Hi, we have three workshops waiting to print large moulds and furniture with us, and I want first machines on their floors before we polish anything. Please design a large 3D printer: a six-axis robot arm on a floor track, carrying an extruder that melts ordinary plastic pellets at about 220 °C. After the pilots I expect 40 a year. Build cost should stay below €120,000 each, and we can't fund expensive tooling before the pilots pay.

The arm must reach 2.8 m from its turning axis to the centre of the wrist and carry 150 kg, with the load's centre up to 250 mm in front of the tool flange. The flange must follow ISO 9409-1-160-6-M10, so that we can offer heavier heads later. Each customer has two print beds 2.4 m apart, so the carriage needs at least that much travel. The track gets 6 m of floor length, and robot, track and extruder together must stay below 4.5 t for the floors in question. I want 8 kg of plastic an hour, and each layer within 1 mm of where it should lie on the one below. Prints run up to 20 hours, often with nobody there.

The halls have a concrete floor to anchor to, 400 V three-phase, and 800 l/min of air at 6 bar. Dried pellets arrive by hose from overhead. The control cabinet, dryer and beds are separate. If the power fails, nothing may drop or roll away. We have no service network yet, so a customer's mechanic with a hoist should be able to swap a wrist or an extruder.

**Design reasoning**

**What the brief asks of each axis**

1. **Load case.** I put the 150 kg at 300 mm from the flange, beyond the 250 mm asked. The flange is 200 mm from the wrist's centre, so the load alone asks 150 × 9.81 × 0.5 = 736 N m of axis 5. Prints last 20 hours, so holding torque is compared with each drive's rated torque, not its peak.

2. **Reach.** The shoulder stands 240 mm out from axis 1, the lower arm is 1,050 mm long, and the forearm is 1,520 mm long and offset by 225 mm. With the lower arm leaning 80° and the forearm 15° down, the wrist's centre is 240 + 1,034 + 58 + 1,468 = 2,800 mm out.

**Keeping weight out of the arm**

3. **Elbow drive at the shoulder.** A drive at the elbow is simpler, but its 23 kg motor alone adds 240 N m to axis 2. Instead, a 380 mm crank at the shoulder moves the forearm through a parallel rod. The forearm also keeps its pitch while axis 2 moves. The price is a folding limit: the controller keeps the arms within 65° of square. There the rod's lever shrinks to 380 × cos 65° = 161 mm, and the drive's 11 kN m peak puts 68 kN in the rod. Its I-section of about 2,200 mm² sees 31 MPa.

4. **Springs for axis 2, a weight for axis 3.** Leaning fully forward, axis 2 carries about 6.1 kN m by estimated masses. A counterweight on a 0.7 m lever would need about 890 kg and take the machine past 5 t. Two spring balancers pull 12.9 kN each at a lever of 264 mm, which is 6.8 kN m. The crank turns with the forearm, so a cast steel weight behind it takes off part of axis 3's load, in step with the forearm's pitch.

**Drives: precise where load reverses, cheap where it doesn't**

5. **Axes 2 and 3.** Large cycloid reducers have less play but cost more. I use three spur stages, 213:1, with the same gears in both cheeks of the frame. The last stage has module 5 and is 67 mm wide. The whole train's play is about 1.6 mrad, or 1.7 mm at the elbow, but in printing weight and springs together should keep the teeth on one flank. Far forward the springs may outpull the weight on axis 2, and its play can then show. Twelve M16 screws on a 120 mm circle join each output wheel to the lower arm or the crank. At 135 kN each and a friction of 0.15 they grip 14.6 kN m, against the 11 kN m peak.

6. **Axes 1, 5 and 6.** These loads change sign, so they get bought cycloid reducers with their own main bearings. The one in axis 1 is hollow, and a sleeve with a 92 mm bore takes the cables through it. A fixed stop would cost part of the full turn, so a swinging pawl stops axis 1 about 3° past ±180°. In a crash it bends and is replaced. Axis 4's load can reverse too, but a planetary gearbox and one spur mesh beside the forearm tube leave the tube's middle free for the cables.

7. **Torque available.** The needs for axes 2 to 5 are estimates with the load at 300 mm.

| Axis | Motor × ratio | Rated after losses | Needed to hold |
|---|---|---|---|
| 1 | 22 N m × 166 | 3,000 N m | none on a level floor |
| 2 | 28 × 213 | 5,400 | 2,200 |
| 3 | 28 × 213 | 5,400 | 2,900 |
| 4 | 8 × 127 | 900 | 760 |
| 5 | 7 × 131 | 780 | 760 |
| 6 | 3.5 × 141 | 410 | 150 kg up to 278 mm off its axis |

**A track that stops three tonnes**

8. **Guides and drive.** Four ball blocks, 940 mm apart both ways, run on two size 45 rails. A pinion of 50 mm radius works in a fixed rack. Motor and 10:1 gearbox give 4.1 kN rated, or 1.4 m/s² for 2,870 kg.

9. **Ends.** Controlled travel is 2,700 mm. A limit switch trips 20 mm beyond it, and 130 mm later the carriage meets the buffers. From 1.3 m/s the drive's 11 kN peak needs about 220 mm to stop, so the buffers must take the rest. At full speed, with the drive still pushing over their 100 mm stroke, a pair receives 2.4 + 1.1 = 3.5 kJ. Each buffer is rated for 3.7 kJ.

**Melting pellets at the end of an arm**

10. **Screw.** It has a diameter of 25 mm, a flighted length of 600 mm and a metering channel 2 mm deep. At 120 rpm the melt drags along at 75 mm/s through 21 × 2 mm, which is 11 l/h before back-pressure.

11. **Barrel.** One 513 mm tube would need a grinding quill ten diameters long, even from both ends. Two threaded lengths bring the bore within reach. A 33 mm neck limits heat into the feed housing: 42 W/m K × 364 mm² / 38 mm × 180 K is about 70 W, and the fins are meant to give 80 W to a fan's air. A pressure sensor stops the screw at 100 bar, and a plug bursts at 150.

12. **Lines.** The arm's harness runs mostly inside. The extruder's cables and air run outside in a round conduit, so a head change leaves the arm closed. An air-driven retractor with a 330 mm stroke pays out 660 mm. A venturi draws the pellets in, using the hall's air.

**Making 40 a year without dies**

- **Ductile iron, sand cast in cores and machined:** base, frame, gearbox covers, lower arm, crank, rod, elbow housing, forearm tube, extender, and wrist and tilt housings. A welded frame would need three oil-tight gear rooms and all its lugs built up from plate. Casting asks for blended corners, and for seats that can be bored in one set-up.
- **Aluminium, sand cast:** elbow and wrist covers, cable lid and feed housing.
- **16MnCr5 gears and pinion shafts:** turned, hobbed, hardened and ground.
- **S235 track:** sawn and laser-cut, then welded. The rail seats are milled after welding, which leaves 13 mm of wall for the M12 threads. Carriage and adapter are flame-cut and faced.
- **42CrMo4 barrel and screw:** turned, hardened and ground; the screw is also chromed.
- **Balancer springs:** coiled spring steel, with ground ends and shot-peened.
- **Extruder:** laser-cut aluminium plates and stainless sheets.
- **Bought:** servo motors with brakes, cycloid and planetary reducers, bearings, rails, rack, buffers, heaters, geared motor, chains and retractor.

**Assembly and service**

1. Weld and mill the stand. Fit rails, blocks, rack, buffers, carriage and adapter.
2. Press sleeve, pins, dowels and bearing cups into the bare frame, so that none of this force passes axis 1's main bearing. Add reducer, pawl and base, and bolt the base down with nine M20 screws. Fit axis 1's idler and motor.
3. Set lower arm and crank between the cheeks, then fit output wheels, shafts, covers and motors.
4. Add the upper arm, rod, counterweight and balancers.
5. Fit boards and harness, then extender, wrist, extruder and outside lines.

With the extruder off, the wrist comes off with eight M12 screws and three plug pairs. The extruder comes off with six M10 screws once its venturi and front sheet are away and its lines are unclamped and unplugged. Jacking screws in a balancer's head hold its piston before the eyes are freed.

**Check against the brief**

- **Reach 2.8 m:** met, 2,800 mm within the folding limit.
- **150 kg at 250 mm:** met for holding torque on every axis, by estimated masses. At 250 mm axis 5 needs 760 − 150 × 9.81 × 0.05 = 686 N m of its 780; it has only 20 N m spare at 300 mm. Casting strength is to be tested; the crank is estimated at 185 MPa at peak torque.
- **Tool flange:** met, six M10 on a 160 mm circle.
- **Travel 2.4 m:** met, 2.7 m.
- **Track length 6 m:** met, about 5.35 m with buffers and the cable chain at its far end.
- **Mass 4.5 t:** not shown yet; the estimate is 4,440 kg: 2,870 moving and 1,570 of stand, of which beams and sleepers are 1,130. With a closed carriage plate it would be 4,520 and miss. A 560 mm opening in the plate, inside the adapter's own, takes out 0.246 m² of 41 mm steel, about 80 kg. The plate's stiffness round it still has to be worked out, and holds up the release, because the whole robot stands on this plate. The 60 kg to spare rest on estimated masses, which allow 110 kg for extruder and dress pack though the extruder alone is about 120. They have to be added up again, and the first machine has to be weighed before it goes onto a workshop's floor.
- **8 kg/h:** to be tested; 11 l/h of drag flow leaves room for back-pressure with melts near 1 kg/l, but hardly any with polypropylene at about 0.75. For that the inverter would have to run the geared motor at 63 Hz instead of 50, which turns the screw at 150 rpm and drags 14 l/h but leaves less torque; the model's drive still ends at 120 rpm.
- **Layers within 1 mm:** to be tested. The last mesh of axis 4 has 0.12 mm of play at a radius of 120 mm, which can become 0.8 mm at the nozzle if the load reverses. Its planetary gearbox adds play of its own, for which a limit has to be worked out before it is ordered. Axis 2's 1.7 mm would miss the target where its load changes sign. Fully forward the 120 kg extruder adds 120 × 9.81 × 1.05 = 1.2 kN m to the bare arm's 6.1, and these 7.3 kN m outpull the springs' 6.8. That keeps axis 2 on one flank in printing by only 0.5 kN m, on estimated masses, so it has to be measured before the first print; if the load reverses there, weaker springs must go in.
- **Air 800 l/min:** to be tested; about 700 expected.
- **Power failure:** every robot axis and the track has a spring brake; holding is to be tested.
- **220 °C and 20 hours unattended:** to be tested. Each heater has a thermal fuse.
- **Floor and supply:** the drives take 400 V three-phase. Each sleeper has four anchor holes; the anchors' hold in the customer's concrete is to be tested.
- **Swapping wrist or extruder:** to be tested with a customer's mechanic.
- **€120,000:** not costed; quotes have to be added up before release. Sand casting, plain plate, repeated spur gears and standard bought drives serve it. No dies are needed, but the castings' patterns and core boxes fall due before the pilots pay, and have to be priced too.

Trade-offs I accept: heads that push back hard, such as milling spindles, would expose the play in axes 2 and 3. Still open: the pellet hoses need a roof trolley that follows the elbow. It isn't in the model, so it must be designed, and the workshops asked whether their roofs can carry it. The balancer springs reach about 800 MPa at the end of their range, so their life must be tested.

design.py (build123d, millimetres) builds the pieces and their assembly, and ends with product, the parts list, where each made piece names the folder of its shop programs. Its other words: bodies: what moves as one, the first standing still; joins: how the copies of a body hold; joints: a tree, each at 0 in the pose drawn; stops: copies that meet at the end of a range; loops: pins that close a linkage; couples: gears, screws, belts and cables; followers: pushed along until they touch; springs: their two ends; order: each copy with the way it comes from, and how far; show: about six seconds of the product at work; stands: false if it is held, hung or bolted down; mounted: what a wall, door or bench holds; pushed: stays until it is moved on; yearly: how many are made in a year; spec: the ratings, loads, sizes and flows of such a product; drives: what moves each axis; tools: tool points with their payload; harnesses: wires and cables with their ends, holds and runs, cut to length. Part 1 of 6:

FILE: design.py
"""Six-axis parallelogram robot (2.8 m, 150 kg) on a floor track, with a pellet extruder."""

import functools
import math
from collections import defaultdict, namedtuple
from contextlib import contextmanager

from build123d import *


def polar(r, angle, at=(0, 0)):
    return (at[0] + r * math.cos(math.radians(angle)), at[1] + r * math.sin(math.radians(angle)))


def circle_of(count, d, start=0, at=(0, 0)):
    return [polar(d / 2, start + 360 * k / count, at) for k in range(count)]


def corners(wide, high, at=(0, 0)):
    return [(at[0] + i * wide / 2, at[1] + j * high / 2) for i, j in ((-1, -1), (1, -1), (1, 1), (-1, 1))]


def both(*points):
    """The points and their mirror images in the first axis."""
    return [*points, *((u, -v, *rest) for u, v, *rest in reversed(points))]


Gear = namedtuple("Gear", "module teeth shift", defaults=[0])
Servo = namedtuple("Servo", "size length circle screw spigot shaft reach pinion face socket")
Planetary = namedtuple("Planetary", "d length flange_d flange holes screw shaft reach motor")
Cycloid = namedtuple("Cycloid", "carrier case flange_d flange high case_holes carrier_holes")
Race = namedtuple("Race", "kind bore outer wide grams")


def centres(a, b):
    return a.module * (a.teeth + b.teeth) / 2


def tip(gear):
    return gear.module * (gear.teeth / 2 + 1 + gear.shift)


def thinning(gear):
    """Each gear's teeth give half of their mesh's backlash."""
    return max(BACKLASH * gear.module, LEAST_BACKLASH) / 2


# ---- Axes, and the pose
SHOULDER_OUT, SHOULDER_UP, LOWER_ARM, ELBOW_OFFSET, FOREARM, FLANGE_OUT, CRANK = 240, 800, 1050, 225, 1520, 200, 380
TRACK_YAW, LEAN, DIP, ROLL = 13, 40, 56, -18
FOLD = 65  # the controller keeps axes 2 and 3 within this of each other
TILT = -math.degrees(math.atan(math.tan(math.radians(DIP)) / math.cos(math.radians(ROLL))))  # the flange's axis lies level
TWIST = -math.degrees(math.asin(math.sin(math.radians(ROLL)) * math.cos(math.radians(DIP))))  # the extruder hangs plumb

# ---- Fits and threads
SHRINK, PRESS, SNUG, TOUCH, SLIP, LEAD_IN = 0.09, 0.04, 0.025, 0.012, 0.06, 0.8  # on diameter; snug: an m6 journal or N7 seat; touch: a g6 pin
BACKLASH, LEAST_BACKLASH = 0.04, 0.1  # of a mesh, by the module and at least: it takes 0.14 to 0.27 of run-out and warmth, where 0.06 is to be expected
# In printing, weight and balancers keep axes 2 and 3 on one flank, with 0.5 and 2.1 kN m at least
SHIM = 1  # chosen at assembly, to set a pair of bearings
DOWEL_FLOAT = 1  # each way, of a dowel in its slot
PITCH = {3: 0.5, 4: 0.7, 5: 0.8, 6: 1, 8: 1.25, 10: 1.5, 12: 1.75, 16: 2, 20: 2.5}
FINE = 1.5  # pitch of oil plugs and melt ports
CLEAR = {3: 3.4, 4: 4.5, 5: 5.5, 6: 6.6, 8: 9, 10: 11, 12: 13.5, 16: 17.5, 20: 22}
HEAD = {3: 5.5, 4: 7, 5: 8.5, 6: 10, 8: 13, 10: 16, 12: 18, 16: 24, 20: 30}
HEX_KEY = {3: 2.5, 4: 3, 5: 4, 6: 5, 8: 6, 10: 8, 12: 10, 16: 14, 20: 17}
KEYS = {20: (6, 6), 40: (12, 8)}  # DIN 6885, by shaft
SPLINES = {36: (8, 42, 7)}  # ISO 14, by minor diameter: count, major diameter, width
NUTS = {6: (10, 5.2), 8: (13, 6.8), 10: (16, 8.4), 12: (18, 10.8), 16: (24, 14.8), 20: (30, 18)}  # ISO 4032: flats, height
RING_LUG = 1  # an earth terminal between its two nuts

# ---- Track: x across, y along
GAUGE, MODULE, TRACK_MID = 940, 2310, -900  # two modules
WORKING, TRIP, OVERRUN = (-2355, 345), 20, 150  # past the controller's range a limit switch stops the drives, and then the carriage meets its buffers
TRAVEL = (WORKING[0] - OVERRUN, WORKING[1] + OVERRUN)
SLEEPER, BEAM, BEAM_WALL, BEAM_SKIM = (1400, 200, 20), (150, 300), 16, 3
BEAM_TOP = SLEEPER[2] + BEAM[1] - BEAM_SKIM
SLEEPERS = [TRACK_MID + 1085 * k for k in range(-2, 3)]
ANCHORS = corners(1280, 120)
RAIL, RAIL_PITCH, BLOCK, BLOCK_TOP = (45, 38), 105, (120, 140), 60  # size 45 profile rail
RAIL_HOLES, RAIL_SEAT = [(0, RAIL_PITCH * (k - 10.5)) for k in range(22)], (-RAIL[0] / 2, RAIL[0] / 2 + 5)
BLOCKS, BLOCK_HOLES = corners(GAUGE, 940), corners(100, 80)
CARRIAGE_HALF, CARRIAGE_Y, CARRIAGE_T, ADAPTER_T, CARRIAGE_OPENING = 550, (-590, 800), 37, 50, 560
CARRIAGE_STEP, BLOCK_SEAT = 4, (GAUGE - BLOCK[0]) / 2  # the shoulder that the blocks on the rack's side lie against
CARRIAGE_TOP = BEAM_TOP + BLOCK_TOP + CARRIAGE_T
ADAPTER_HOLES, JACKS = [*corners(820, 200), *corners(260, 860)], [(-470, 0), (470, 0)]
LEDGE, LEDGE_TOP, RACK, RACK_TEETH, RACK_LINE = (70, 37), 180, 39, 183, 319
RACK_HOLES, RACK_DOWELS, RACK_PLAY = [(RACK_LINE + 21, 270 * (k - 4)) for k in range(9)], both((RACK_LINE + 21, 945)), 0.05
TRACK_PINION = Gear(4, 25)
TRACK_DRIVE = (RACK_LINE - TRACK_PINION.module * TRACK_PINION.teeth / 2, 660)
TIE_BEAM, TRAY, TRAY_END = (100, 80, 5), (240, 50, 4200), 480
COMB, CLIP_HOLES, CLIP_EYE = (TRAY_END - 60, 114), [(-458, -380), (-458, 380)], (18, 16)
LANES = {"Track motor": (-228, 16.5), "Motor power": (-185, 24), "Signal": (-128, 10), "Dress pack": (-102, 24.5)}  # x, diameter
BUFFER, BUFFER_T, BUFFER_HOLES, BUFFER_SCREWS = (64, 135), 40, corners(90, 60, (0, 250)), corners(70, 70)
BUFFER_Z = CARRIAGE_TOP - CARRIAGE_T / 2
SWITCH, SWITCH_HOLES = (40, 118), [(-15, 20), (15, 20)]  # EN 50041 housing
SWITCH_Y, SWITCH_Z = CARRIAGE_Y[1] + WORKING[1] + TRIP - TRACK_MID, BEAM_TOP + BLOCK_TOP - CARRIAGE_STEP - 8 - SWITCH[1]
CHAIN_X, CHAIN, CHAIN_PITCH, CHAIN_START, CHAIN_LINKS = -165, (200, 84), 91, -690, (17, 23)
CHAIN_HOLES, BRACKET_HOLES = corners(180, 50, (CHAIN_X, CHAIN_START - 45)), corners(100, 30, (CHAIN_X, -578))
CHAIN_END = CHAIN_START + CHAIN_PITCH * (CHAIN_LINKS[1] - CHAIN_LINKS[0])
ANCHOR_SCREWS, TRAY_EARTH = [(CHAIN_END - TRAY_END + y, 28) for y in (15, 65)], (-110, 30)  # in the tray's sides

# ---- Base: z from the spigot's underside
SPIGOT, DRUM, NECK, BASE_TOP, STOP_LUG = (600, 44), (720, 195), 330, 300, 296
FOOT = CARRIAGE_TOP + ADAPTER_T - SPIGOT[1]
FOOT_ANGLES = [-30 + 30 * k for k in range(9)]
FOOT_BOLTS, FOOT_PAD, FOOT_SEAT = [polar(328, a) for a in FOOT_ANGLES], 208, 148
FOOT_DOWELS = circle_of(2, 656, -15)
BOX_FACE, BOX_TOP, BOX_HALF = -450, 182, 262
BOX_SCREWS, GUARD_SCREWS = corners(496, 100, (0, 116)), [(-235, -400), (-100, -430), (100, -430), (235, -400)]
BASE_SOCKETS, BASE_EARTH = [(-185, 120), (60, 116)], (-90, 100)
SOCKET_SIZES, SPARE_PORTS = (40, 23), [(140, 142), (140, 116), (0, 86)]
GUARD_T, GUARD_CLAMP = 4, (45, -570)
CARRIER_1, CASE_1, CASE_1_SPIGOT = circle_of(12, 230), circle_of(12, 408), 370

# ---- Frame: x and z from axis 2; widths are distances from the arm's middle plane
AXIS_1 = (-SHOULDER_OUT, 0)
FLOOR, FLOOR_TOP, TOWER_FLOOR, TOWER_TOP, MOTOR_PLATE_T = -420, -330, -392, -326, 15
FLOOR_DRAINS, LUG_HOLES = both((38, 160), (40, 100), (42, 40)), [(178, 114), (200, 64), (183, -88), (153, -130)]
CENTRE_GEAR, IDLER_1, PINION_1, GEARS_1 = Gear(3, 112), Gear(3, 23), Gear(3, 24), (-385, -355)
MOTOR_1_WAY = 225
IDLER_1_AT = polar(centres(CENTRE_GEAR, IDLER_1), MOTOR_1_WAY, AXIS_1)
MOTOR_1_AT = polar(centres(IDLER_1, PINION_1), MOTOR_1_WAY, IDLER_1_AT)
TOWER = [(-535, -292, 40), (-345, -292, 12), (-345, -182), (-312, -182, 12), (-312, -72, 20), (-492, -72, 30), (-535, -175, 30)]
TOWER_SCREWS = [(-521, -193), (-433, -280), (-326, -166), (-328, -88), (-445, -90)]
TOWER_DOWELS = [(-395, -278), (-410, -86)]  # they set the motor's mesh
FILLER_1, SUMP_DRAINS = (-410, 85), [(-300, -271), (300, -271)]
PAWL, PAWL_T, PAWL_PIVOT, PAWL_SWING, PAWL_BOSS = (-537, -492), 40, (0, -355), 28, -557  # the stop of axis 1
PAWL_WINDOW, PAWL_WALL, PAWL_PIN, PAWL_TOE = (PAWL[0] - 2, PAWL[1] + 2), 32, (25, 90), (145, 215)
LEVEL_PLUG, LEVEL_FACE, LUG_TAPS = (-489, -353), -296, [(32, 207), (-27, 215)]
SYNC_WAY, SYNC_R, SYNC_PLATE, SYNC_HOLES, SYNC_PINS, SYNC_SLOT = -52, 244, (100, 70, 12), (-40, 40), (-27, 27), 8
SYNC_SCREWS, SYNC_DOWELS = ([polar(u, SYNC_WAY + 90, polar(SYNC_R, SYNC_WAY, AXIS_1)) for u in row] for row in (SYNC_HOLES, SYNC_PINS))
SEAT_T, SEAT_SCREWS, SEAT_DOWELS = 20, [(200, 16), (200, -34)], [(213, 23), (199, -50)]
CHEEK_IN, CHEEK_WALL, CHEEK_OUT = 190, 210, 330
STAGE_1, STAGE_2, STAGE_3 = (Gear(1.5, 16, 0.4), Gear(1.5, 144, -0.4)), (Gear(2.5, 17, 0.4), Gear(2.5, 97, -0.4)), (Gear(5, 14, 0.4), Gear(5, 58, -0.4))  # 213:1
SECOND_WAY, FIRST_WAY, MOTOR_WAY = 169, 258, 255
SECOND_AT = polar(centres(*STAGE_3), SECOND_WAY)
FIRST_AT = polar(centres(*STAGE_2), FIRST_WAY, SECOND_AT)
MOTOR_AT = polar(centres(*STAGE_1), MOTOR_WAY, FIRST_AT)
SUMP_FACE = MOTOR_AT[0] - 101
WHEEL_3, WHEEL_2, WHEEL_1 = (231, 298), (300, 330), (332, 348)  # last stage: 1,350 MPa on the flanks at rated torque, 690 MPa in the roots at peak
WHEEL_BORES, LUG_INSIDE, LUG_FLANGE, GEAR_ROOF = (40, 66, 20), 282, 322, -349
SECOND_PILOT, SECOND_SPLINE = (77, 10), 73  # diameter and length of the seat that centres the second wheel; the spline's major diameter
FIRST_PILOT, FIRST_SPLINE = (47, 6), 45  # the same for the first wheel
INNER_BOSS, MAIN_BOSS, COVER_SEATS, MOTOR_PAD, COVER_BOSS, COVER_POST = 225, 228, (372, 365, 350), 380, 360, 62
COVER_LOBE, REAR_EYE = (-329, -47), (-343, -6)
COVER_SCREWS = [*(polar(171, a) for a in (-90, -54, -19, 22, 56, 90)), (-103, 174), *(polar(142, a, SECOND_AT) for a in (92, 138, 188)),
                COVER_LOBE, (-326, -150), (-326, -230), (-237, -311), (-148, -240), (-97, -170)]
COVER_DOWELS, OIL_PLUGS = [polar(171, 2), polar(142, 163, SECOND_AT)], [(-80, 131), (-121, -99)]
COVER_JACKS, SPARE_POST = [polar(175, -70), polar(145, 176, SECOND_AT)], (-195, 140)
LEG_INSIDE, HUB_FACE, HUB_SEAT, HUB_D, HUB_BOLTS = 131, 186, 180, 160, circle_of(12, 120)
LUG_AT, LUG_BACK, LUG_SIDE, LUG_FACE, BALANCER_PLANE = (37, 261), 215, 260, 268, 300
LIFTING_TOP, LIFTING_EYE = 192, (186, 154)  # the balancers' rods pass over the lifting lugs at the end of axis 2
RECESS = [(-72, -208, 12), (104, -208, 12), (70, -320, 14), (-72, -320, 12)]
RECESS_LID = [(-88, -192, 8), (126, -192, 8), (82, -338, 8), (-88, -338, 8)]
RECESS_SCREWS = [(-79, -201), (113, -201), (75, -329), (-79, -329)]
TUNNEL, CLAMP_LOW, CLAMP_HIGH, CLAMP_BAND, HOSE_PLANE = (-112, -298), (-312, -385), (-283, -90), (-255, 110), 490
TIE_BRIDGES = [(-158, -284), (15, -306)]
RECESS_BACK, RECESS_ENTRIES = CHEEK_IN + 10, {-1: (-46, -256), 1: (2, -240)}
BOARD, BOARD_AT, BOARD_LIFT = (130, 96), (-2, -264), 15
BOARD_HOLES, CELL_AT = corners(120, 86), (31, -35)
BUTTON_AT, BUTTON_WAY = (22, -261), 54
BUTTONS = [polar(across, BUTTON_WAY + 90, polar(along, BUTTON_WAY, BUTTON_AT)) for across in (11, -11) for along in (-34, 0, 34)]

# ---- Lower arm: z along it; rows of z, x from and to, y from and to
ARM_ROWS = [(165, -41, 165, -110, 182), (300, -41, 178, -110, 160), (480, -41, 178, -110, 128), (650, -42, 160, -110, 114), (900, -50, 122, -108, 108), (1030, -62, 72, -104, 104)]
ARM_WALL, ARM_HEAD, STUB_DEPTH, LEG_SEAT = 16, (85, 112), 86, 82
IDLE_LEG_INSIDE, LEG_TAPER = 64, 10  # inside the box both legs run out into its side walls, at this angle
ARM_HATCH, HATCH_SLOPE, HATCH_D, STOP_PAD_SCREWS = (175, 6, 548), 6, 130, [(-50, 880), (50, 880)]
FORK_GAP, PIN_FACE, PIN_D, LOCK_WAYS = 42, 80, 50, (200, 270)
PIN_LOCK, CRANK_LOCK = (polar(31, a, (-CRANK, 0)) for a in LOCK_WAYS)
CRANK_HALF, CRANK_END, WEIGHT_BOLTS = 105, -580, corners(150, 66, (0, 62))
CRANK_TOOLING, CRANK_FRONT, CRANK_WEB, CRANK_BLEND = [polar(120, a) for a in (145, 185, 225)], -175, -119, 30
CREASE_AT, CREASE_WAY, CREASE_SLOPE = (-339, -43), -28, 40  # where the side rises to the hub plate
SCOOP_AT, SCOOP_WAY, SCOOP_BLEND = (-690, 19), -32, 90  # the counterweight's wings sweep into its sides
CRANK_DAMPER, ELBOW_DAMPER = (-325, -73, 64), (-275, -62, -49)

# ---- Balancer: z along it, from the elbow's axis
BALANCER_D, BALANCER_BORE, BALANCER_TOP, BALANCER_END, BALANCER_THREAD = 182, 170, -71, -732, 174
EYE_RING = 20  # ISO 12240-1: the outer ring of a GE35 is narrower than its inner
EYE, EYE_NECK, ROD_D, ROD_LONG, PISTON_T, SPRING_FREE = (42, 30), 48, 70, 607, 20, 800
SPRINGS = {"Outer": (164, 17, 14), "Inner": (116, 12, 20)}  # outside diameter, wire, active coils; the inner one is wound left-hand
GUIDE, GUIDE_FLANGE, BALANCER_HOLES = (89, 240), 4, circle_of(2, 130)

BALANCER_RUN = (LOWER_ARM * math.sin(math.radians(LEAN)) - LUG_AT[0], LOWER_ARM * math.cos(math.radians(LEAN)) - LUG_AT[1])
BALANCER_SPAN, BALANCER_LEAN = math.hypot(*BALANCER_RUN), math.degrees(math.atan2(*BALANCER_RUN))
SPRING_FITTED = {which: EYE_NECK + ROD_LONG - BALANCER_SPAN - BALANCER_END - 30 - GUIDE_FLANGE * (which == "Inner") for which in SPRINGS}
BALANCER_CLAMP, CHAIN_D = (-172, -115), 64

# ---- Elbow housing: x along the forearm, z from axis 3
TUBE_AT, WHEEL_4, PINION_4 = (0, ELBOW_OFFSET), Gear(3, 80), Gear(3, 44)  # gears
MOTOR_4_AT = (-centres(WHEEL_4, PINION_4), ELBOW_OFFSET)
CASE_REAR, CASE_FLOOR, CASE_FRONT, BARREL_FRONT, EAR = -300, -210, -185, 130, (115, 175)
GEAR_CASE = [(*TUBE_AT, 148), (-35, 335, 75), (*MOTOR_4_AT, 102)]
CASE_SCREWS = [*(polar(138, a, TUBE_AT) for a in (-60, -15, 30)), (-10, 394), (-75, 386), (-160, 345), *(polar(92, a, MOTOR_4_AT) for a in (140, 190, 240))]
CASE_DOWELS = [polar(138, 15, TUBE_AT), polar(92, 180, MOTOR_4_AT)]  # they centre the cover's seal on the cable tube
GEARS_4, TUBE_REAR, WHEEL_4_BOLTS = (-262, -230), -222, circle_of(10, 105)
PLUGS_4 = [((-272, ELBOW_OFFSET), 152), ((68, ELBOW_OFFSET), 131)]  # filler and drain, with the forearm pointing down
ELBOW_TOOLING = {"X": [(-100, 20), (-186, 20), (175, 268)], "Y": [(70, 60), (45, 80), (-45, 80), (-255, 25), (-155, 55)]}
ELBOW_BOX, ELBOW_PLATE_AT, DOME_EYE = -172, (-375, 140), (-335, 0, 235)
ELBOW_PLATE_SCREWS, ELBOW_PORTS = corners(70, 150, ELBOW_PLATE_AT), [(-368, 88), (-386, 120), (-372, 152), (-380, 190)]
PORT_SCREWS = corners(46, 52, (-372, 122))
RETRACTOR_PAD, RETRACTOR_FOOT, RETRACTOR_BOLTS = 370, 430, [(-140, -40), (25, -40)]
RETRACTOR_RUNS, RETRACTOR_Z, RETRACTOR_BAR, RETRACTOR_HEAD, RETRACTOR_STROKE = (-185, 105), 535, 305, -95, 330
ELBOW_PAD, ELBOW_PAD_HOLES = -292, [(-222, 182), (-222, 262)]
PAD_CLIP_REACH, REGULATOR_EYE, DOME_RING, DOME_BOSS = 80, (-34, -172, 400), (-405, 200), 120
REGULATOR_SCREWS, MAST_AT, MAST_RING = [(-20, -66), (80, -66)], (-165, 175), 865

# ---- Forearm and wrist: x from the wrist's centre
WRIST_FACE, EXTENDER, TUBE_FLAT, TUBE_EDGE, TUBE_WALL, COLLAR = -440, 345, 95, 58, 13, 230
COLLAR_BOLTS, COLLAR_DOWELS, TUBE_BAR = [*corners(200, 152), *corners(152, 200)], [(-98, 0), (98, 0)], 54
CROTCH, NEAR_EAR, GEAR_FLOOR, WRIST_JOINT, FAR_EAR = -180, -98, -128, -160, (92, 122)
INPUT_5, IDLER_5, PINION_5, GEARS_5 = Gear(2, 60), Gear(2, 77), Gear(2, 37), (163, 180)
IDLER_5_AT, IDLER_5_HUB = (-centres(INPUT_5, IDLER_5), 0), 6
MOTOR_5_AT = (IDLER_5_AT[0] - centres(IDLER_5, PINION_5), 0)
MOTOR_5_SCREWS, MOTOR_5_DOWELS = corners(70, 132, MOTOR_5_AT), circle_of(2, 132, 90, MOTOR_5_AT)
WRIST_SCREWS = both((-334, 52), (-245, 108), (-125, 108), (-10, 108), polar(108, 42))
WRIST_TOOLING = {"Y": both((-288, 40), (-296, 14)), "X": corners(110, 120)}
WRIST_PLUG, WRIST_SIDE, WRIST_POSTS = (-234, 78), -124, both((-381, 40))
CABLE_LID, CABLE_LID_SCREWS = [(0, 0, 73), (-225, 0, 48)], both((32, 56), (-110, 53), (-250, 30))
TILT_NEAR, TILT_FAR, TILT_REAR, TILT_NOSE, OUTPUT_5, OUTPUT_6 = -78, 89, -70, 150, 74, 175
TILT_CAP_SCREWS = circle_of(4, 122)
TOOL_BOLTS, TOOL_DOWEL, TOOL_PILOT = circle_of(6, 160, 30), [(80, 0)], 100  # ISO 9409-1-160-6-M10

# ---- Bought drives inside
MOTORS = {"Track": Servo(150, 230, 165, 10, 110, 28, 50, None, 0, 180),
          "Turn": Servo(150, 230, 165, 10, 110, 28, 74, PINION_1, 30, 180),
          "Shoulder": Servo(150, 215, 165, 10, 110, 28, 49, STAGE_1[0], 18, 45),
          "Roll": Servo(110, 200, 115, 6, 80, 19, 35, None, 0, 165),
          "Tilt": Servo(100, 195, 115, 6, 80, 19, 52, PINION_5, 17, 140),
          "Flange": Servo(80, 170, 90, 5, 60, 16, 30, None, 0, 95)}
PLANETARIES = {"Track": Planetary(150, 195, 250, (-180, -165), tuple(circle_of(4, 215)), 12, 40, 70, "Track"),
               "Roll": Planetary(130, 127, 160, (-12, 0), tuple(circle_of(8, 146, 22.5)), 6, 36, 40, "Roll")}
CYCLOIDS = {"Tilt": Cycloid(130, 160, 190, (54, 72), 78, tuple(circle_of(12, 176, 15)), tuple(circle_of(6, 92))),
            "Flange": Cycloid(104, 130, 168, (7, 25), 80, tuple(circle_of(8, 150, 22.5)), tuple(circle_of(8, 76)))}
RACES = {"71932": Race("angular contact ball", 160, 220, 28, 2700), "71926": Race("angular contact ball", 130, 180, 24, 1550),
         "32014": Race("taper roller", 70, 110, 25, 840), "32008": Race("taper roller", 40, 68, 19, 270),
         "32005": Race("taper roller", 25, 47, 15, 110), "6914": Race("sealed ball", 70, 100, 16, 340),
         "6218": Race("sealed ball", 90, 160, 30, 2200), "NKIB5905": Race("needle roller and three-point ball", 25, 42, 25, 134),
         "3005": Race("double-row angular contact ball", 25, 47, 16, 100), "GE35": Race("spherical plain", 35, 55, 25, 230),
         "Rod": Race("sealed spherical roller, wide inner ring,", 50, 90, 40, 1200), "7204": Race("angular contact thrust", 20, 47, 14, 110)}

# ---- Extruder: x out of the flange, z up, from the wrist's centre
BACK, HEAD_FRONT, HEAD_HALF, DECK, SOLE, SKIN, SHIELD = (240, 260), 588, 168, (130, 150), (-575, -560), 2, 3
SCREW_AT, CHUTE_AT, VENTURI_AT, MOTOR_FOOT = (380, 0), (528, 0), (810, -60), 213
SCREW_D, SCREW_ROOTS, SCREW_LEAD, SCREW_LAND, SCREW_TURNS, SCREW_TIP, SCREW_TOP = 25, (21, 16.2), 25, 3, 24, -535, 279
FEED_FOOT, BARREL_D, BARREL_END, NOZZLE_D, NOZZLE_TIP = -45, 70, -550, 60, -715
BARREL_PILOT, HEAT_BREAK, BREAK_BLEND = 8, (33, FEED_FOOT - 60, FEED_FOOT - 22), 3  # the neck's diameter, from and to
BARREL_JOINT, JOINT_PILOT, JOINT_THREAD = (-285, -240), 40, 52  # the sealing face, and the socket's mouth
WINDOW, CHUTE_WIDE, CHUTE_HIGH, THROAT_SENSOR = (24, FEED_FOOT + 19, FEED_FOOT + 73), 40, 58, (0, FEED_FOOT + 22)  # the liner's window: width, from and to
THRUST_TOP, COVER_RING, COVER_RING_SCREWS = DECK[1] + 2 * RACES["7204"].wide, (78, 8), circle_of(6, 62)
CIRCLIP_GROOVE = (19, THRUST_TOP - 0.05, THRUST_TOP + 1.25)  # DIN 471 for 20
BARREL_BOLTS, NOZZLE_BOLTS, DRIVE_BOLTS, THRUST_BOLTS = circle_of(4, 92, 45), circle_of(4, 46, 45), circle_of(4, 178, 45), circle_of(4, 140)
FEED_BOLTS, LOADER_BOLTS = corners(120, 76, (400, 0)), corners(70, 92, CHUTE_AT)
LINER_D, DECK_PILOT, MELT_PORT = 36, 70, (0, SCREW_TIP + 5)
PORT_M, PORT_THREAD, PORT_TIP, PORT_LAND = 14, 12, 8, 5.7  # the standard M14 x 1.5 melt transducer well, which seals on a 45 degree seat
HEAD_BOLTS, HEAD_DOWELS = [polar(95, a) for a in (0, 45, 135, 180, 225, 315)], circle_of(2, 190, 67.5)  # a driver passes beside feed housing and barrel
BACK_EDGE = [(250, y) for y in (-140, -70, 0, 70, 140)]
SIDE_SCREWS = {"back": [(250, 100), (250, -170), (250, -420)], "deck": [(300, 140), (565, 140)], "sole": [(300, -567.5), (545, -567.5)]}
FRONT_SCREWS = {"deck": [(-140, 140), (140, 140)], "sole": [(-140, -567.5), (140, -567.5)]}
FANS, FAN_HOLES, SPARE_FAN_HOLES = [(483, z) for z in (-3, -99, -230, -326, -457)], corners(71.5, 71.5), corners(82.5, 82.5)  # for 80 and 92 mm fan frames
HEATERS, NOZZLE_HEATER = (-170, -310, -450), -635
VALVE_SCREWS, JUNCTION_SCREWS = [(335, -135), (475, -135)], corners(200, 350, (0, -335))
HEAD_CLAMP, EAR_HOLE, HEAD_EARTH = (350, -60), (190, -60), (50, -515)
HOSE_RING, DECK_HOLE, HOSE_D, LOADER_INLET = (290, 105), (290, -132), 42, (*polar(90, 120, CHUTE_AT), 265)


# ======== Sketches and features

Cut = namedtuple("Cut", "kind side level points d depth through pitch", defaults=[0])
WAYS = {"+X": Vector(1, 0, 0), "-X": Vector(-1, 0, 0), "+Y": Vector(0, 1, 0), "-Y": Vector(0, -1, 0), "+Z": Vector(0, 0, 1), "-Z": Vector(0, 0, -1)}
CUT = Mode.SUBTRACT
FEATURES = {}  # by piece: its blank and its machined features
noted = {}


def piece(make):
    @functools.cache
    @functools.wraps(make)
    def built(*which):
        noted.clear()
        noted.update(cuts=[], threads=[], holes=[])
        shape = make(*which)
        if noted["holes"]:  # all of a piece's holes are sunk at once, last
            shape -= noted["holes"]
        FEATURES[make.__name__, which] = dict(noted)
        return shape
    return built


def spot(side, level, u=0, v=0):
    """The point at a level along an axis; u and v run along the other two, in the order x, y, z."""
    return Vector(*{"X": (level, u, v), "Y": (u, level, v), "Z": (u, v, level)}[side[-1]])


def plane(axis, level):
    return {"X": Plane.YZ.offset(level), "Y": Plane.XZ.offset(-level), "Z": Plane.XY.offset(level)}[axis]


def on(side, level, at=(0, 0), turn=0):
    """A place on a face: z points out of that side."""
    return Plane(spot(side, level, *at), x_dir=(0, 1, 0) if side[1] == "X" else (1, 0, 0), z_dir=WAYS[side]).location * Rot(0, 0, turn)


def outline(*points):
    """A polygon; a third number rounds that corner."""
    with BuildSketch(mode=Mode.PRIVATE) as sketch:
        Polygon(*[p[:2] for p in points], align=None)
        for r in dict.fromkeys(p[2] for p in points if len(p) > 2):
            fillet([v for v in sketch.vertices() if any(p[2:] == (r,) and math.dist(p[:2], (v.X, v.Y)) < 0.001 for p in points)], r)
    return sketch.sketch


def disc(r, at=(0, 0)):
    with BuildSketch(mode=Mode.PRIVATE) as sketch:
        with Locations(at):
            Circle(r)
    return sketch.sketch


def pad(wide, high, r=0, at=(0, 0)):
    return outline(*[(*p, r) if r else p for p in corners(wide, high, at)])


def span(u0, u1, v0, v1, r=0):
    return pad(abs(u1 - u0), abs(v1 - v0), r, ((u0 + u1) / 2, (v0 + v1) / 2))


def belt(*wheels):
    """What a belt round these circles (u, v, r; anticlockwise) encloses."""
    pairs = list(zip(wheels, wheels[1:] + wheels[:1]))
    outs = [math.degrees(math.atan2(b[1] - a[1], b[0] - a[0]) - math.acos((a[2] - b[2]) / math.dist(a[:2], b[:2]))) for a, b in pairs]
    with BuildSketch(mode=Mode.PRIVATE) as sketch:
        with BuildLine():
            for (a, b), out, then in zip(pairs, outs, outs[1:] + outs[:1]):
                Line(polar(a[2], out, a), polar(b[2], out, b))
                CenterArc(b[:2], b[2], out, (then - out) % 360)
        make_face()
    return sketch.sketch


def merged(*sketches, less=(), blend=0):
    """Sketches as one, with the corners between them blended."""
    with BuildSketch(mode=Mode.PRIVATE) as sketch:
        for one in sketches:
            add(one)
        for one in less:
            add(one, mode=CUT)
        if blend:
            ways = lambda v: [e.tangent_at(t) for e in sketch.edges() for t in (0, 1) if (e.position_at(t) - Vector(v)).length < 0.001]
            fillet([v for v in sketch.vertices() if abs(ways(v)[0].dot(ways(v)[1])) < 0.99], blend)
    return sketch.sketch


def slab(axis, start, end, *sketches, edge=0, twin=False, mode=Mode.ADD):
    """Extrudes sketches along an axis; edge rounds both ends, or (start, end); twin mirrors them about its zero too."""
    solids = []
    for sketch in sketches:
        with BuildPart(mode=Mode.PRIVATE) as one:
            extrude(plane(axis, start) * sketch, abs(end - start), dir=spot(axis, end - start).normalized())
            for level, r in zip((start, end), edge if isinstance(edge, tuple) else (edge, edge)):
                if r:
                    fillet(one.faces().filter_by(plane(axis, 0)).sort_by(Axis((0, 0, 0), spot(axis, 1)))[-(level == max(start, end))].edges(), r)
        solids += one.solids()
    add(solids + [one.mirror(plane(axis, 0)) for one in solids if twin], mode=mode)


def barrel(axis, profile, at=(0, 0), mode=Mode.ADD):
    """Revolves a profile of (radius, level) about an axis through each place in at."""
    with BuildPart(mode=Mode.PRIVATE) as one:
        revolve(Plane.XZ * outline(*profile), Axis.Z)
    add([on("+" + axis, 0, p) * one.part for p in (at if isinstance(at, list) else [at])], mode=mode)


def rod(a, b, d, mode=Mode.ADD):
    add(Solid.make_cylinder(d / 2, (Vector(b) - Vector(a)).length, Plane(a, z_dir=Vector(b) - Vector(a))), mode=mode)


def sleeve(outer, bore, start, end):
    barrel("Z", [(bore / 2, start), (outer / 2, start), (outer / 2, end), (bore / 2, end)])


def stepped(start, *steps, inside=False):
    """A profile from steps of (diameter, up to level), with a lead-in on each outer corner."""
    sign, points = -1 if inside else 1, []
    for k, (d, end) in enumerate(steps):
        for level, other, way in ((start, k - 1, 1), (end, k + 1, -1)):
            proud = not 0 <= other < len(steps) or sign * (d - steps[other][0]) > 4 * LEAD_IN
            lead = min(LEAD_IN, d / 20, (end - start) / 3)
            points += [(d / 2 - sign * lead, level), (d / 2, level + way * lead)][::way] if proud and d else [(d / 2, level)]
        start = end
    return points


def turned(start, outside, bore=None):
    """A lathe piece about z, from steps of (diameter, up to level) outside and inside."""
    spun(stepped(start, *outside), stepped(start, *bore, inside=True) if bore else [])


def spun(outside, inside):
    noted.update(outside=outside, inside=inside)
    barrel("Z", outside + (inside or [(0, outside[0][1]), (0, outside[-1][1])])[::-1])


def blank(part):
    """What is built so far is cast or cut from stock; what follows is machined."""
    noted["blank"] = part.part


def cut(kind, side, level, points, d, depth, through, profile, pitch=0):
    noted["cuts"].append(Cut(kind, side, level, list(points), d, depth, through, pitch))
    with BuildPart(mode=Mode.PRIVATE) as tool:
        revolve(Plane.XZ * outline(*profile), Axis.Z)
    noted["holes"] += [on(side, level, p) * tool.solid() for p in points]


def drilled(side, level, points, d, depth):
    cut("drill", side, level, points, d, depth, True, [(0, 0), (d / 2, 0), (d / 2, -depth), (0, -depth)])


def tooling(side, level, points, depth):
    """Small holes, by which a casting is also screwed to the mill's table."""
    cut("tooling", side, level, points, 9, depth, True, [(0, 0), (4.5, 0), (4.5, -depth), (0, -depth)])


def sunk(side, level, points, m, depth):
    """Counterbores for screw heads."""
    d = HEAD[m] + 2
    cut("sink", side, level, points, d, depth, False, [(0, 0), (d / 2, 0), (d / 2, -depth), (0, -depth)])


def tapped(side, level, points, m, depth, through=False, pitch=None):
    pitch = pitch or PITCH[m]
    core, deep = (m - pitch) / 2, depth + 2 * pitch
    floor = [(0, -depth)] if through else [(core, -depth), (core, -deep), (0, -deep - core * math.tan(math.radians(20)))]
    cut("tap", side, level, points, m, depth, through, [(0, 0), (m / 2, 0), (m / 2, -depth), *floor], pitch)
    noted["threads"] += [{"male": False, "d": m, "pitch": pitch, "from": spot(side, level, *p), "to": spot(side, level, *p) - WAYS[side] * depth} for p in points]


def oil_port(side, level, points, depth):
    """M20 x 1.5, for plugs to DIN 908 and DIN 906."""
    tapped(side, level, points, 20, depth, through=True, pitch=FINE)


def bored(side, level, d, depth, at=(0, 0), through=False, kind="bore"):
    """A seat with its lead-in, or the plain "step" behind one."""
    mouth = [(d / 2 + LEAD_IN, 0), (d / 2, -LEAD_IN)] if d > 25 and kind == "bore" else [(d / 2, 0)]
    cut(kind, side, level, at if isinstance(at, list) else [at], d, depth, through, [(0, 0), *mouth, (d / 2, -depth), (0, -depth)])


def threaded(d, pitch, start, end, male=True):
    noted["threads"].append({"male": male, "d": d, "pitch": pitch, "from": (0, 0, start), "to": (0, 0, end)})


def tooth_gap(gear):
    """The gap on x between 20 degree involute teeth, with the hob's root fillets."""
    pitch = gear.module * gear.teeth / 2
    root, top = pitch - (1.25 - gear.shift) * gear.module, tip(gear) + 0.2

    def hob(h, nose=0.3 * gear.module, pressure=math.radians(20)):
        """Half the hob's tooth at this height."""
        if h < root + nose * (1 - math.sin(pressure)):
            return hob(root + nose) - nose / math.cos(pressure) + math.sqrt(abs(nose ** 2 - (root + nose - h) ** 2))
        return math.pi * gear.module / 4 + thinning(gear) / 2 + (h - pitch - gear.shift * gear.module) * math.tan(pressure)

    def half(r):
        """Half the gap at this radius: the widest that the hob's flank sweeps."""
        heights = [root + (r - root) * k / 40 for k in range(41)]
        return math.degrees(max(hob(h) / pitch + abs(math.acos(min(h / r, 1)) - math.sqrt(abs(r * r - h * h)) / pitch) for h in heights))

    flank = [polar(r, half(r)) for r in (root + (top - root) * (k / 6) ** 2 for k in range(7))]
    with BuildSketch(mode=Mode.PRIVATE) as gap:
        with BuildLine():
            Spline(*flank)
            Line((flank[0][0], 0), flank[0])
            Polyline(flank[-1], (top + 1, flank[-1][1]), (top + 1, 0))
            mirror(about=Plane.XZ)
        make_face()
    return gap.sketch


def teeth(gear, start, end):
    noted["teeth"] = (gear, start, end)
    cutter = Solid.extrude(Pos(0, 0, start) * tooth_gap(gear).face(), (0, 0, end - start))
    add([Rot(0, 0, 360 * k / gear.teeth) * cutter for k in range(gear.teeth)], mode=CUT)


def keyway(d, start, end):
    wide, high = KEYS[d]
    noted["keyway"] = (wide, d / 2 + 0.4 * high + 0.3, start, end)
    slab("Z", start, end, span(0, noted["keyway"][1], -wide / 2, wide / 2), mode=CUT)


def spline(d, play=0):
    count, major, wide = SPLINES[d]
    return merged(disc(d / 2 - 1), *[Rot(0, 0, 360 * k / count) * span(0, math.sqrt(major ** 2 - wide ** 2) / 2 + play, -wide / 2, wide / 2) for k in range(count)])


def broached(section, start, end):
    noted["broached"] = (section, start, end)
    slab("Z", start, end, section, mode=CUT)


def key_shape(d, start, end):
    r = KEYS[d][0] / 2
    return belt((0, start + r, r), (0, end - r, r))


def keyseat(d, start, end):
    wide, high = KEYS[d]
    noted["cuts"].append(Cut("slot", "+X", d / 2, [(0, start + wide / 2), (0, end - wide / 2)], wide, 0.6 * high, False))
    slab("X", d / 2 - 0.6 * high, d, key_shape(d, start, end), mode=CUT)


def slot(side, level, ends, wide, depth, through=False):
    noted["cuts"].append(Cut("slot", side, level, ends, wide, depth, through))
    slab(side[1], level, level + depth * (1 if side[0] == "-" else -1), belt(*[(*p, wide / 2) for p in ends]), mode=CUT)


def dowel_seats(side, level, d, depth, pair, through=False):
    """A reamed hole for the first dowel; the second only clocks the piece, in a slot on the line through both"""
    first, second = pair
    along = math.degrees(math.atan2(second[1] - first[1], second[0] - first[0]))
    bored(side, level, d, depth, first, through)
    slot(side, level, [polar(s * DOWEL_FLOAT, along, second) for s in (-1, 1)], d, depth, through)


def channel(wide, high, t, start, end):
    """Sheet bent to a U along y, with an inside radius of 1.5 t."""
    r, half = 1.5 * t, wide / 2
    noted["channel"] = (wide, t, r)
    slab("Y", start, end, outline((-half, high), (-half, 0, r + t), (half, 0, r + t), (half, high), (half - t, high), (half - t, t, r), (t - half, t, r), (t - half, high)))


# ======== The arm's castings

@piece
def make_base():
    with BuildPart() as part:
        barrel("Z", [(280, 0), (SPIGOT[0] / 2 - 1, 0), (SPIGOT[0] / 2, SPIGOT[1]), (DRUM[0] / 2, SPIGOT[1]), (DRUM[0] / 2 - 5, DRUM[1], 12), (NECK / 2, 215, 22), (NECK / 2, BASE_TOP),
                     (66, BASE_TOP), (66, 268, 6), (145, 268, 10), (145, 196, 30), (280, 180, 15)])
        slab("Z", 150, FOOT_PAD, *[Rot(0, 0, a) * span(285, 361, -42, 42, 10) for a in FOOT_ANGLES], edge=(8, 4))
        slab("Z", 52, BOX_TOP, span(-BOX_HALF, BOX_HALF, BOX_FACE, -240))  # connector box
        slab("Z", 195, STOP_LUG, Rot(0, 0, -TRACK_YAW) * span(150, 245, -45, 45, 25), edge=(0, 8))  # stop lug
        with BuildPart(mode=Mode.PRIVATE) as flare:
            slab("Y", -18, 18, outline((235, 190), (278, 190), (278, 203), (246, 205, 25), (244, 250), (235, 250)))
        add(Rot(0, 0, -TRACK_YAW) * flare.part)
        slab("Z", 0, 170, disc(280), mode=CUT)
        slab("Z", 72, 160, outline((-235, BOX_FACE), (235, BOX_FACE), (235, -262, 20), (170, -170), (-170, -170), (-235, -262, 20)), mode=CUT)
        slab("Z", SPIGOT[1] + 18, 178, *[Rot(0, 0, a) * span(250, 336, -57, 57, 12) for a in range(-45, 226, 30)], mode=CUT)  # pockets between the bolts
        slab("Z", 175, 264, Rot(0, 0, -TRACK_YAW) * span(166, 224, -25, 25, 12), mode=CUT)
        rod((-288, -190, 90), (288, -190, 90), 16)  # tie bar and its finger
        rod((-40, -190, 90), (-40, -225, 90), 14)
        blank(part)
        sunk("+Z", FOOT_PAD, FOOT_BOLTS, 20, FOOT_PAD - FOOT_SEAT)
        drilled("+Z", FOOT_SEAT, FOOT_BOLTS, CLEAR[20], FOOT_SEAT - SPIGOT[1])
        slot("+Z", STOP_LUG, [polar(r, -TRACK_YAW) for r in (230, 250)], SYNC_SLOT, SYNC_SLOT)  # for the gauge of axis 1
        bored("+Z", BASE_TOP, 300, 5)
        drilled("+Z", BASE_TOP - 5, CARRIER_1, CLEAR[16], 27)
        sunk("-Z", 268, CARRIER_1, 16, 2)
        dowel_seats("-Z", SPIGOT[1], 16, 13, FOOT_DOWELS)
        tapped("-Y", BOX_FACE, BOX_SCREWS, 6, 14)
        tapped("+Z", BOX_TOP, GUARD_SCREWS, 8, 14)
    return part.part


def gearbox_outline():
    return merged(belt((0, 0, 186), (*SECOND_AT, 156)), disc(132, FIRST_AT), disc(16, COVER_LOBE), span(-200, 0, -185, 0), pad(202, 204, 30, MOTOR_AT))


def cheeks():
    """The sides of the frame, each with its gear room, board recess and lugs."""
    slab("Y", CHEEK_IN, CHEEK_OUT - 4, outline((-336, FLOOR_TOP - 20), (92, FLOOR_TOP - 20), (152, -150, 20), (100, -60), (-336, -60)), twin=True)
    slab("Y", CHEEK_IN, CHEEK_OUT, gearbox_outline(), outline(*RECESS_LID), twin=True)
    slab("Y", LUG_INSIDE, LUG_FLANGE, merged(outline((120, -165), (160, -160, 20), (222, -42, 80), (224, LIFTING_TOP, 36), (150, LIFTING_TOP, 30), (100, 110)), less=[disc(22, LIFTING_EYE)]), edge=5, twin=True)  # lifting lugs
    slab("Y", 290, 320, merged(belt((-312, 130, 36), (-270, 60, 55)), less=[disc(20, (-312, 130))]), edge=5, twin=True)
    slab("Y", 295, 320, merged(belt((*REAR_EYE, 17), (-300, REAR_EYE[1], 30)), less=[disc(8, REAR_EYE)]), edge=3, twin=True)
    slab("Y", LUG_BACK, LUG_SIDE, belt((*LUG_AT, 44), (-50, 165, 35), (90, 150, 35)), edge=6, twin=True)  # balancer lug
    slab("Y", 250, LUG_FACE, disc(36, LUG_AT), twin=True)
    slab("Y", CHEEK_WALL, CHEEK_OUT, merged(belt((0, 0, 156), (*SECOND_AT, 129)), disc(113, FIRST_AT), disc(62, MOTOR_AT), blend=8), edge=(6, 0), twin=True, mode=CUT)
    slab("Y", CHEEK_WALL - 1, INNER_BOSS, disc(46, SECOND_AT), disc(36, FIRST_AT), twin=True)
    slab("Y", CHEEK_WALL - 1, MAIN_BOSS, disc(126), twin=True)
    slab("Y", RECESS_BACK, CHEEK_OUT, outline(*RECESS), twin=True, mode=CUT)
    slab("Y", CHEEK_IN, CHEEK_OUT, disc(20, TUNNEL), twin=True, mode=CUT)
    for s, at in RECESS_ENTRIES.items():
        slab("Y", s * CHEEK_IN, s * CHEEK_OUT, disc(20, at), mode=CUT)
    slab("Y", CHEEK_IN, 305, span(-318, -150, -318, -298, 9), twin=True, mode=CUT)
    slab("Y", CHEEK_IN, 296, disc(26, (-120, -232)), disc(14, (-82, -176)), disc(24, (103, -168)), edge=(0, 8), twin=True, mode=CUT)  # cored pockets

@piece
def make_frame():
    with BuildPart() as part:
        slab("Y", 4 - CHEEK_OUT, CHEEK_OUT - 4, outline((-336, FLOOR_TOP), (-336, FLOOR + 15, 8), (78, FLOOR + 15, 15), (98, FLOOR_TOP)))
        for s in (-1, 1):
            slab("Z", FLOOR, FLOOR_TOP - 22, outline((-285, s * 270, 8), (-150, s * 250, 80), (10, s * 100, 80), (22, s * 12, 8), (56, s * 12, 8), (56, s * 305, 15), (-285, s * 305, 8)), mode=CUT)
        slab("Z", FLOOR, FLOOR_TOP, Pos(*AXIS_1) * Rot(0, 0, SYNC_WAY) * disc(240), edge=(0, 12))
        slab("Z", FLOOR + 8, TOWER_TOP, outline(*TOWER), edge=(10, 0))
        slab("Z", FLOOR_TOP - 5, TOWER_TOP, disc(18, FILLER_1))
        slab("Y", LEVEL_FACE, -280, pad(38, 66, 4, (LEVEL_PLUG[0], -366)))
        slab("Z", FLOOR, FLOOR + 24, Pos(*AXIS_1) * Rot(0, 0, SYNC_WAY) * pad(26, SYNC_PLATE[0] + 6, 4, (SYNC_R - 5, 0)))
        cheeks()
        slab("Y", -CHEEK_OUT, -300, disc(18, CLAMP_LOW))
        slab("Y", 300, CHEEK_OUT, outline((170, -60), (205, -60, 5), (216, -30, 20), (220, 30, 4), (170, 30)))  # the level seat's pad
        flank = lambda z: (PAWL_PIVOT[1] - z) * math.tan(math.radians(PAWL_SWING)) + PAWL_T / 2 / math.cos(math.radians(PAWL_SWING))
        window = lambda wall: outline(*[(y, z) for z, y in both((FLOOR + 8, flank(FLOOR + 8) + wall), (-368, flank(-368) + wall), (FLOOR_TOP - 2, flank(-368) + wall))])
        slab("X", PAWL_BOSS, -455, window(PAWL_WALL), edge=(4, 0))  # the stop pawl hangs in this
        slab("X", *PAWL_WINDOW, window(0), mode=CUT)
        barrel("Z", [(0, FLOOR), (177, FLOOR), (177, -385), (222, -385, 10), (222, GEAR_ROOF, 10), (0, GEAR_ROOF)], AXIS_1, CUT)
        slab("Z", TOWER_FLOOR, TOWER_TOP, merged(belt((*IDLER_1_AT, 43), (*MOTOR_1_AT, 60)), belt((-503, -259, 14), (-478, -259, 14), (*MOTOR_1_AT, 14))), disc(15, (-474, -114)), mode=CUT)
        slab("Z", FLOOR, -345, *[disc(13, p) for p in both((-307, 246))], mode=CUT)
        for x, top in TIE_BRIDGES:
            slab("Y", -7, 7, merged(span(x - 22, x + 22, FLOOR_TOP - 10, top, 6), less=[span(x - 10, x + 10, FLOOR_TOP - 6, top - 10, 4)]))
        blank(part)
        bored("-Z", FLOOR, CASE_1_SPIGOT, 22, AXIS_1)
        tapped("-Z", FLOOR, [(x - SHOULDER_OUT, y) for x, y in CASE_1], 12, 24)
        bored("-Z", GEAR_ROOF, 108, FLOOR_TOP - GEAR_ROOF, AXIS_1, through=True)
        bored("+Z", TOWER_FLOOR, 25, 18, IDLER_1_AT)
        sunk("-Z", FLOOR + 8, [MOTOR_1_AT], 20, 1.5)  # oil drain
        oil_port("-Z", FLOOR + 9.5, [MOTOR_1_AT], TOWER_FLOOR - FLOOR - 9.5)
        oil_port("+Z", TOWER_TOP, [FILLER_1], TOWER_TOP - GEAR_ROOF)
        oil_port("-Y", LEVEL_FACE, [LEVEL_PLUG], 23)
        oil_port("-X", SUMP_FACE, SUMP_DRAINS, 95)
        tapped("-Z", FLOOR, SYNC_SCREWS, 5, 12)
        bored("-Z", FLOOR, 5, 10, SYNC_DOWELS)
        bored("-X", PAWL_BOSS, PAWL_PIN[0] - SNUG, 82, PAWL_PIVOT)  # P7, which grips the m6 pin
        tooling("+Z", FLOOR_TOP, FLOOR_DRAINS, 22)
        tapped("+Z", TOWER_TOP, TOWER_SCREWS, 8, 18)
        bored("+Z", TOWER_TOP, 8, 14, TOWER_DOWELS)
        for s, side in ((-1, "-Y"), (1, "+Y")):
            bored(side, s * MAIN_BOSS, RACES["71932"].outer, 28)  # H7: the outer ring slides in, and the cover's shim keeps it on its shoulder
            bored(side, s * (MAIN_BOSS - 28), 200, 10, through=True)
            for at, race in ((SECOND_AT, RACES["32008"]), (FIRST_AT, RACES["32005"])):
                bored(side, s * INNER_BOSS, race.outer - SNUG, race.wide, at)
                bored(side, s * (INNER_BOSS - race.wide), race.outer - 8, 2, at, kind="step")
            tapped(side, s * CHEEK_OUT, COVER_SCREWS, 10, 23)
            bored(side, s * CHEEK_OUT, 10, 14, COVER_DOWELS)
            tapped(side, s * CHEEK_OUT, RECESS_SCREWS, 6, 12)
            bored(side, s * LUG_FACE, 40, LUG_FACE - LUG_BACK, LUG_AT, through=True)
            drilled(side, s * CHEEK_OUT, [(204, z) for z in (87, 40, -8)], 16, CHEEK_OUT - LUG_INSIDE)  # for the fork-lift pockets
            tooling(side, s * LUG_FLANGE, LUG_HOLES, 40)
            tapped(side, s * LUG_SIDE, LUG_TAPS, 8, 12)
        tapped("-Y", -CHEEK_OUT, [CLAMP_LOW], 16, 24)
        drilled("-Y", -LUG_FLANGE, SEAT_SCREWS, 9, 40)
        tapped("+Y", CHEEK_OUT, SEAT_SCREWS, 8, 20)
        bored("+Y", CHEEK_OUT, 6, 14, SEAT_DOWELS)
    return part.part


def gearbox_cover(s):
    """Lies on z = 0; s = -1 gives the mirror image."""
    flip = lambda points: [(u, s * v) for u, v in points]
    second, first, motor = flip([SECOND_AT, FIRST_AT, MOTOR_AT])
    seats = [level - CHEEK_OUT for level in COVER_SEATS]
    top, boss = MOTOR_PAD - CHEEK_OUT, COVER_BOSS - CHEEK_OUT
    with BuildPart() as part:
        slab("Z", 0, 15, gearbox_outline() if s > 0 else gearbox_outline().mirror(Plane.XZ))
        barrel("Z", [(0, 2), (176, 2), (156, 48, 50), (88, 72, 8), (84, 85, 4), (0, 85)])
        barrel("Z", [(0, 2), (147, 2), (128, 47, 50), (58, 70, 6), (55, 79, 3), (0, 79)], second)
        slab("Z", 2, 34, belt((0, 0, 166), (*second, 139)), edge=(0, 18))
        barrel("Z", [(0, 2), (123, 2), (119, 38, 14), (42, 42, 4), (40, top - 1, 3), (0, top - 1)], first)
        slab("Z", 2, top, pad(154, 154, 14, motor))
        slab("Z", 2, boss - 1, pad(178, 178, 24, motor))
        barrel("Z", [(0, 2), (13, 2), (12, boss + 2), (0, boss + 2)], flip(COVER_SCREWS))
        barrel("Z", [(0, 2), (10.5, 2), (10, 22), (0, 22)], flip(COVER_JACKS))
        barrel("Z", [(0, 20), (26, 20), (23, COVER_POST, 4), (0, COVER_POST)], flip(OIL_PLUGS + [CLAMP_HIGH]))
        barrel("Z", [(0, 20), (15, 20), (13, COVER_POST, 2), (0, COVER_POST)], flip([SPARE_POST, CLAMP_BAND]))
        barrel("Z", [(0, 0), (156, 0), (144, 37, 40), (76, 58, 5), (73, seats[0]), (0, seats[0])], mode=CUT)
        barrel("Z", [(0, 0), (129, 0), (117, 36, 40), (50, 56, 5), (47, seats[1]), (0, seats[1])], second, CUT)
        barrel("Z", [(0, 0), (113, 0), (112, 24, 5), (36, 24), (35, seats[2]), (0, seats[2])], first, CUT)
        slab("Z", seats[0], 65, disc(72))
        slab("Z", seats[1], 62, disc(46, second))
        slab("Z", seats[2], 40, disc(34, first))
        blank(part)
        for at, level, race in zip(((0, 0), second, first), seats, (RACES["32014"], RACES["32008"], RACES["32005"])):
            bored("-Z", level, race.outer - SNUG, race.wide + SHIM, at)
            bored("-Z", level + race.wide + SHIM, race.outer - 8, 1, at, kind="step")
        bored("-Z", 0, 110, top, motor, through=True)
        dowel_seats("-Z", 0, 10, 11, flip(COVER_DOWELS))
        sunk("+Z", top, flip(COVER_SCREWS), 10, top - boss)
        drilled("+Z", boss, flip(COVER_SCREWS), CLEAR[10], boss)
        tapped("+Z", top, circle_of(4, MOTORS["Shoulder"].circle, 45, motor), 10, 16)
        sunk("+Z", 62, flip(OIL_PLUGS), 20, 8)
        oil_port("+Z", 54, flip(OIL_PLUGS), 54)
        tapped("-Z", 0, flip(COVER_JACKS), 10, 22, through=True)  # screws in these push the cover off
        tapped("+Z", COVER_POST, flip([CLAMP_HIGH]), 16, 24)
        tapped("+Z", COVER_POST, flip([SPARE_POST, CLAMP_BAND]), 10, 13)
    return part.part


@piece
def make_near_gearbox_cover():
    return gearbox_cover(1)


@piece
def make_far_gearbox_cover():
    return gearbox_cover(-1)


HATCH = Pos(*ARM_HATCH) * Rot(0, 90 - HATCH_SLOPE, 0)


def arm_sections(wall):
    return [plane("Z", z) * span(x0 + wall, x1 - wall, y0 + wall, y1 - wall, 40 - wall) for z, x0, x1, y0, y1 in ARM_ROWS]


@piece
def make_lower_arm():
    mouth = [(-IDLE_LEG_INSIDE, ARM_ROWS[0][0]), (LEG_INSIDE, ARM_ROWS[0][0])]
    with BuildPart(mode=Mode.PRIVATE) as room:
        loft(arm_sections(ARM_WALL))
        slab("X", -100, 200, outline(*mouth, polar(LOWER_ARM, 90 - LEG_TAPER, mouth[1]), polar(LOWER_ARM, 90 + LEG_TAPER, mouth[0])), mode=Mode.INTERSECT)
        slab("Y", -80, 80, disc(68, (0, LOWER_ARM)))
        slab("Y", -ARM_HEAD[1], ARM_HEAD[1], disc(50, (0, LOWER_ARM)), mode=CUT)
    with BuildPart() as part:
        loft(arm_sections(0))
        slab("Y", LEG_INSIDE, HUB_FACE - 2, belt((0, 0, 130), (50, 150, 102)), edge=10)  # the driven leg
        slab("Y", 150, HUB_FACE, disc(105))
        slab("Y", -112, -IDLE_LEG_INSIDE, belt((0, 0, 106), (56, 150, 94)), edge=10)  # the leg that rides on the crank's hub
        slab("Y", -ARM_HEAD[1], ARM_HEAD[1], disc(ARM_HEAD[0], (0, LOWER_ARM)), edge=6)
        slab("X", 100, 134, span(-70, 70, 850, 925, 12), edge=(0, 6))  # stop pad
        rod((HATCH * Pos(0, 0, -14)).position, HATCH.position, HATCH_D + 26)
        add(room.part, mode=CUT)
        rod((HATCH * Pos(0, 0, -30)).position, (HATCH * Pos(0, 0, 5)).position, HATCH_D, CUT)  # hand hole
        slab("Y", -120, -80, span(-18, 52, 625, 860, 26), mode=CUT)  # the harness leaves here
        rod((10, -102, 260), (10, 158, 260), 16)  # tie bars
        rod((10, -102, 615), (10, 108, 615), 16)
        rod((10, 10, 260), (10, 10, 225), 14)
        rod((10, -55, 615), (10, -55, 672), 14)
        blank(part)
        bored("+Y", HUB_FACE, HUB_D, HUB_FACE - HUB_SEAT)
        tapped("+Y", HUB_SEAT, HUB_BOLTS, 16, 36)
        drilled("+Y", HUB_SEAT, [(0, 0)], 20, HUB_SEAT - LEG_INSIDE)  # knock-out holes
        drilled("+Y", ARM_HEAD[1] - STUB_DEPTH, [(0, LOWER_ARM)], 20, 2 * (ARM_HEAD[1] - STUB_DEPTH))
        tapped("+X", 134, STOP_PAD_SCREWS, 8, 14)
        bored("-Y", -112, RACES["6218"].outer - SNUG, 112 - LEG_SEAT)
        bored("-Y", -LEG_SEAT, 146, LEG_SEAT - IDLE_LEG_INSIDE, through=True, kind="step")
        for s, side in ((-1, "-Y"), (1, "+Y")):
            bored(side, s * ARM_HEAD[1], 70, STUB_DEPTH, (0, LOWER_ARM))
    return part.part


def rod_room():
    """Where the parallel rod swings in the crank and the counterweight."""
    return merged(disc(68, (-CRANK, 0)), outline((-CRANK, -42), (-900, 140), (-900, 300), (-150, 300), (-150, 42)))
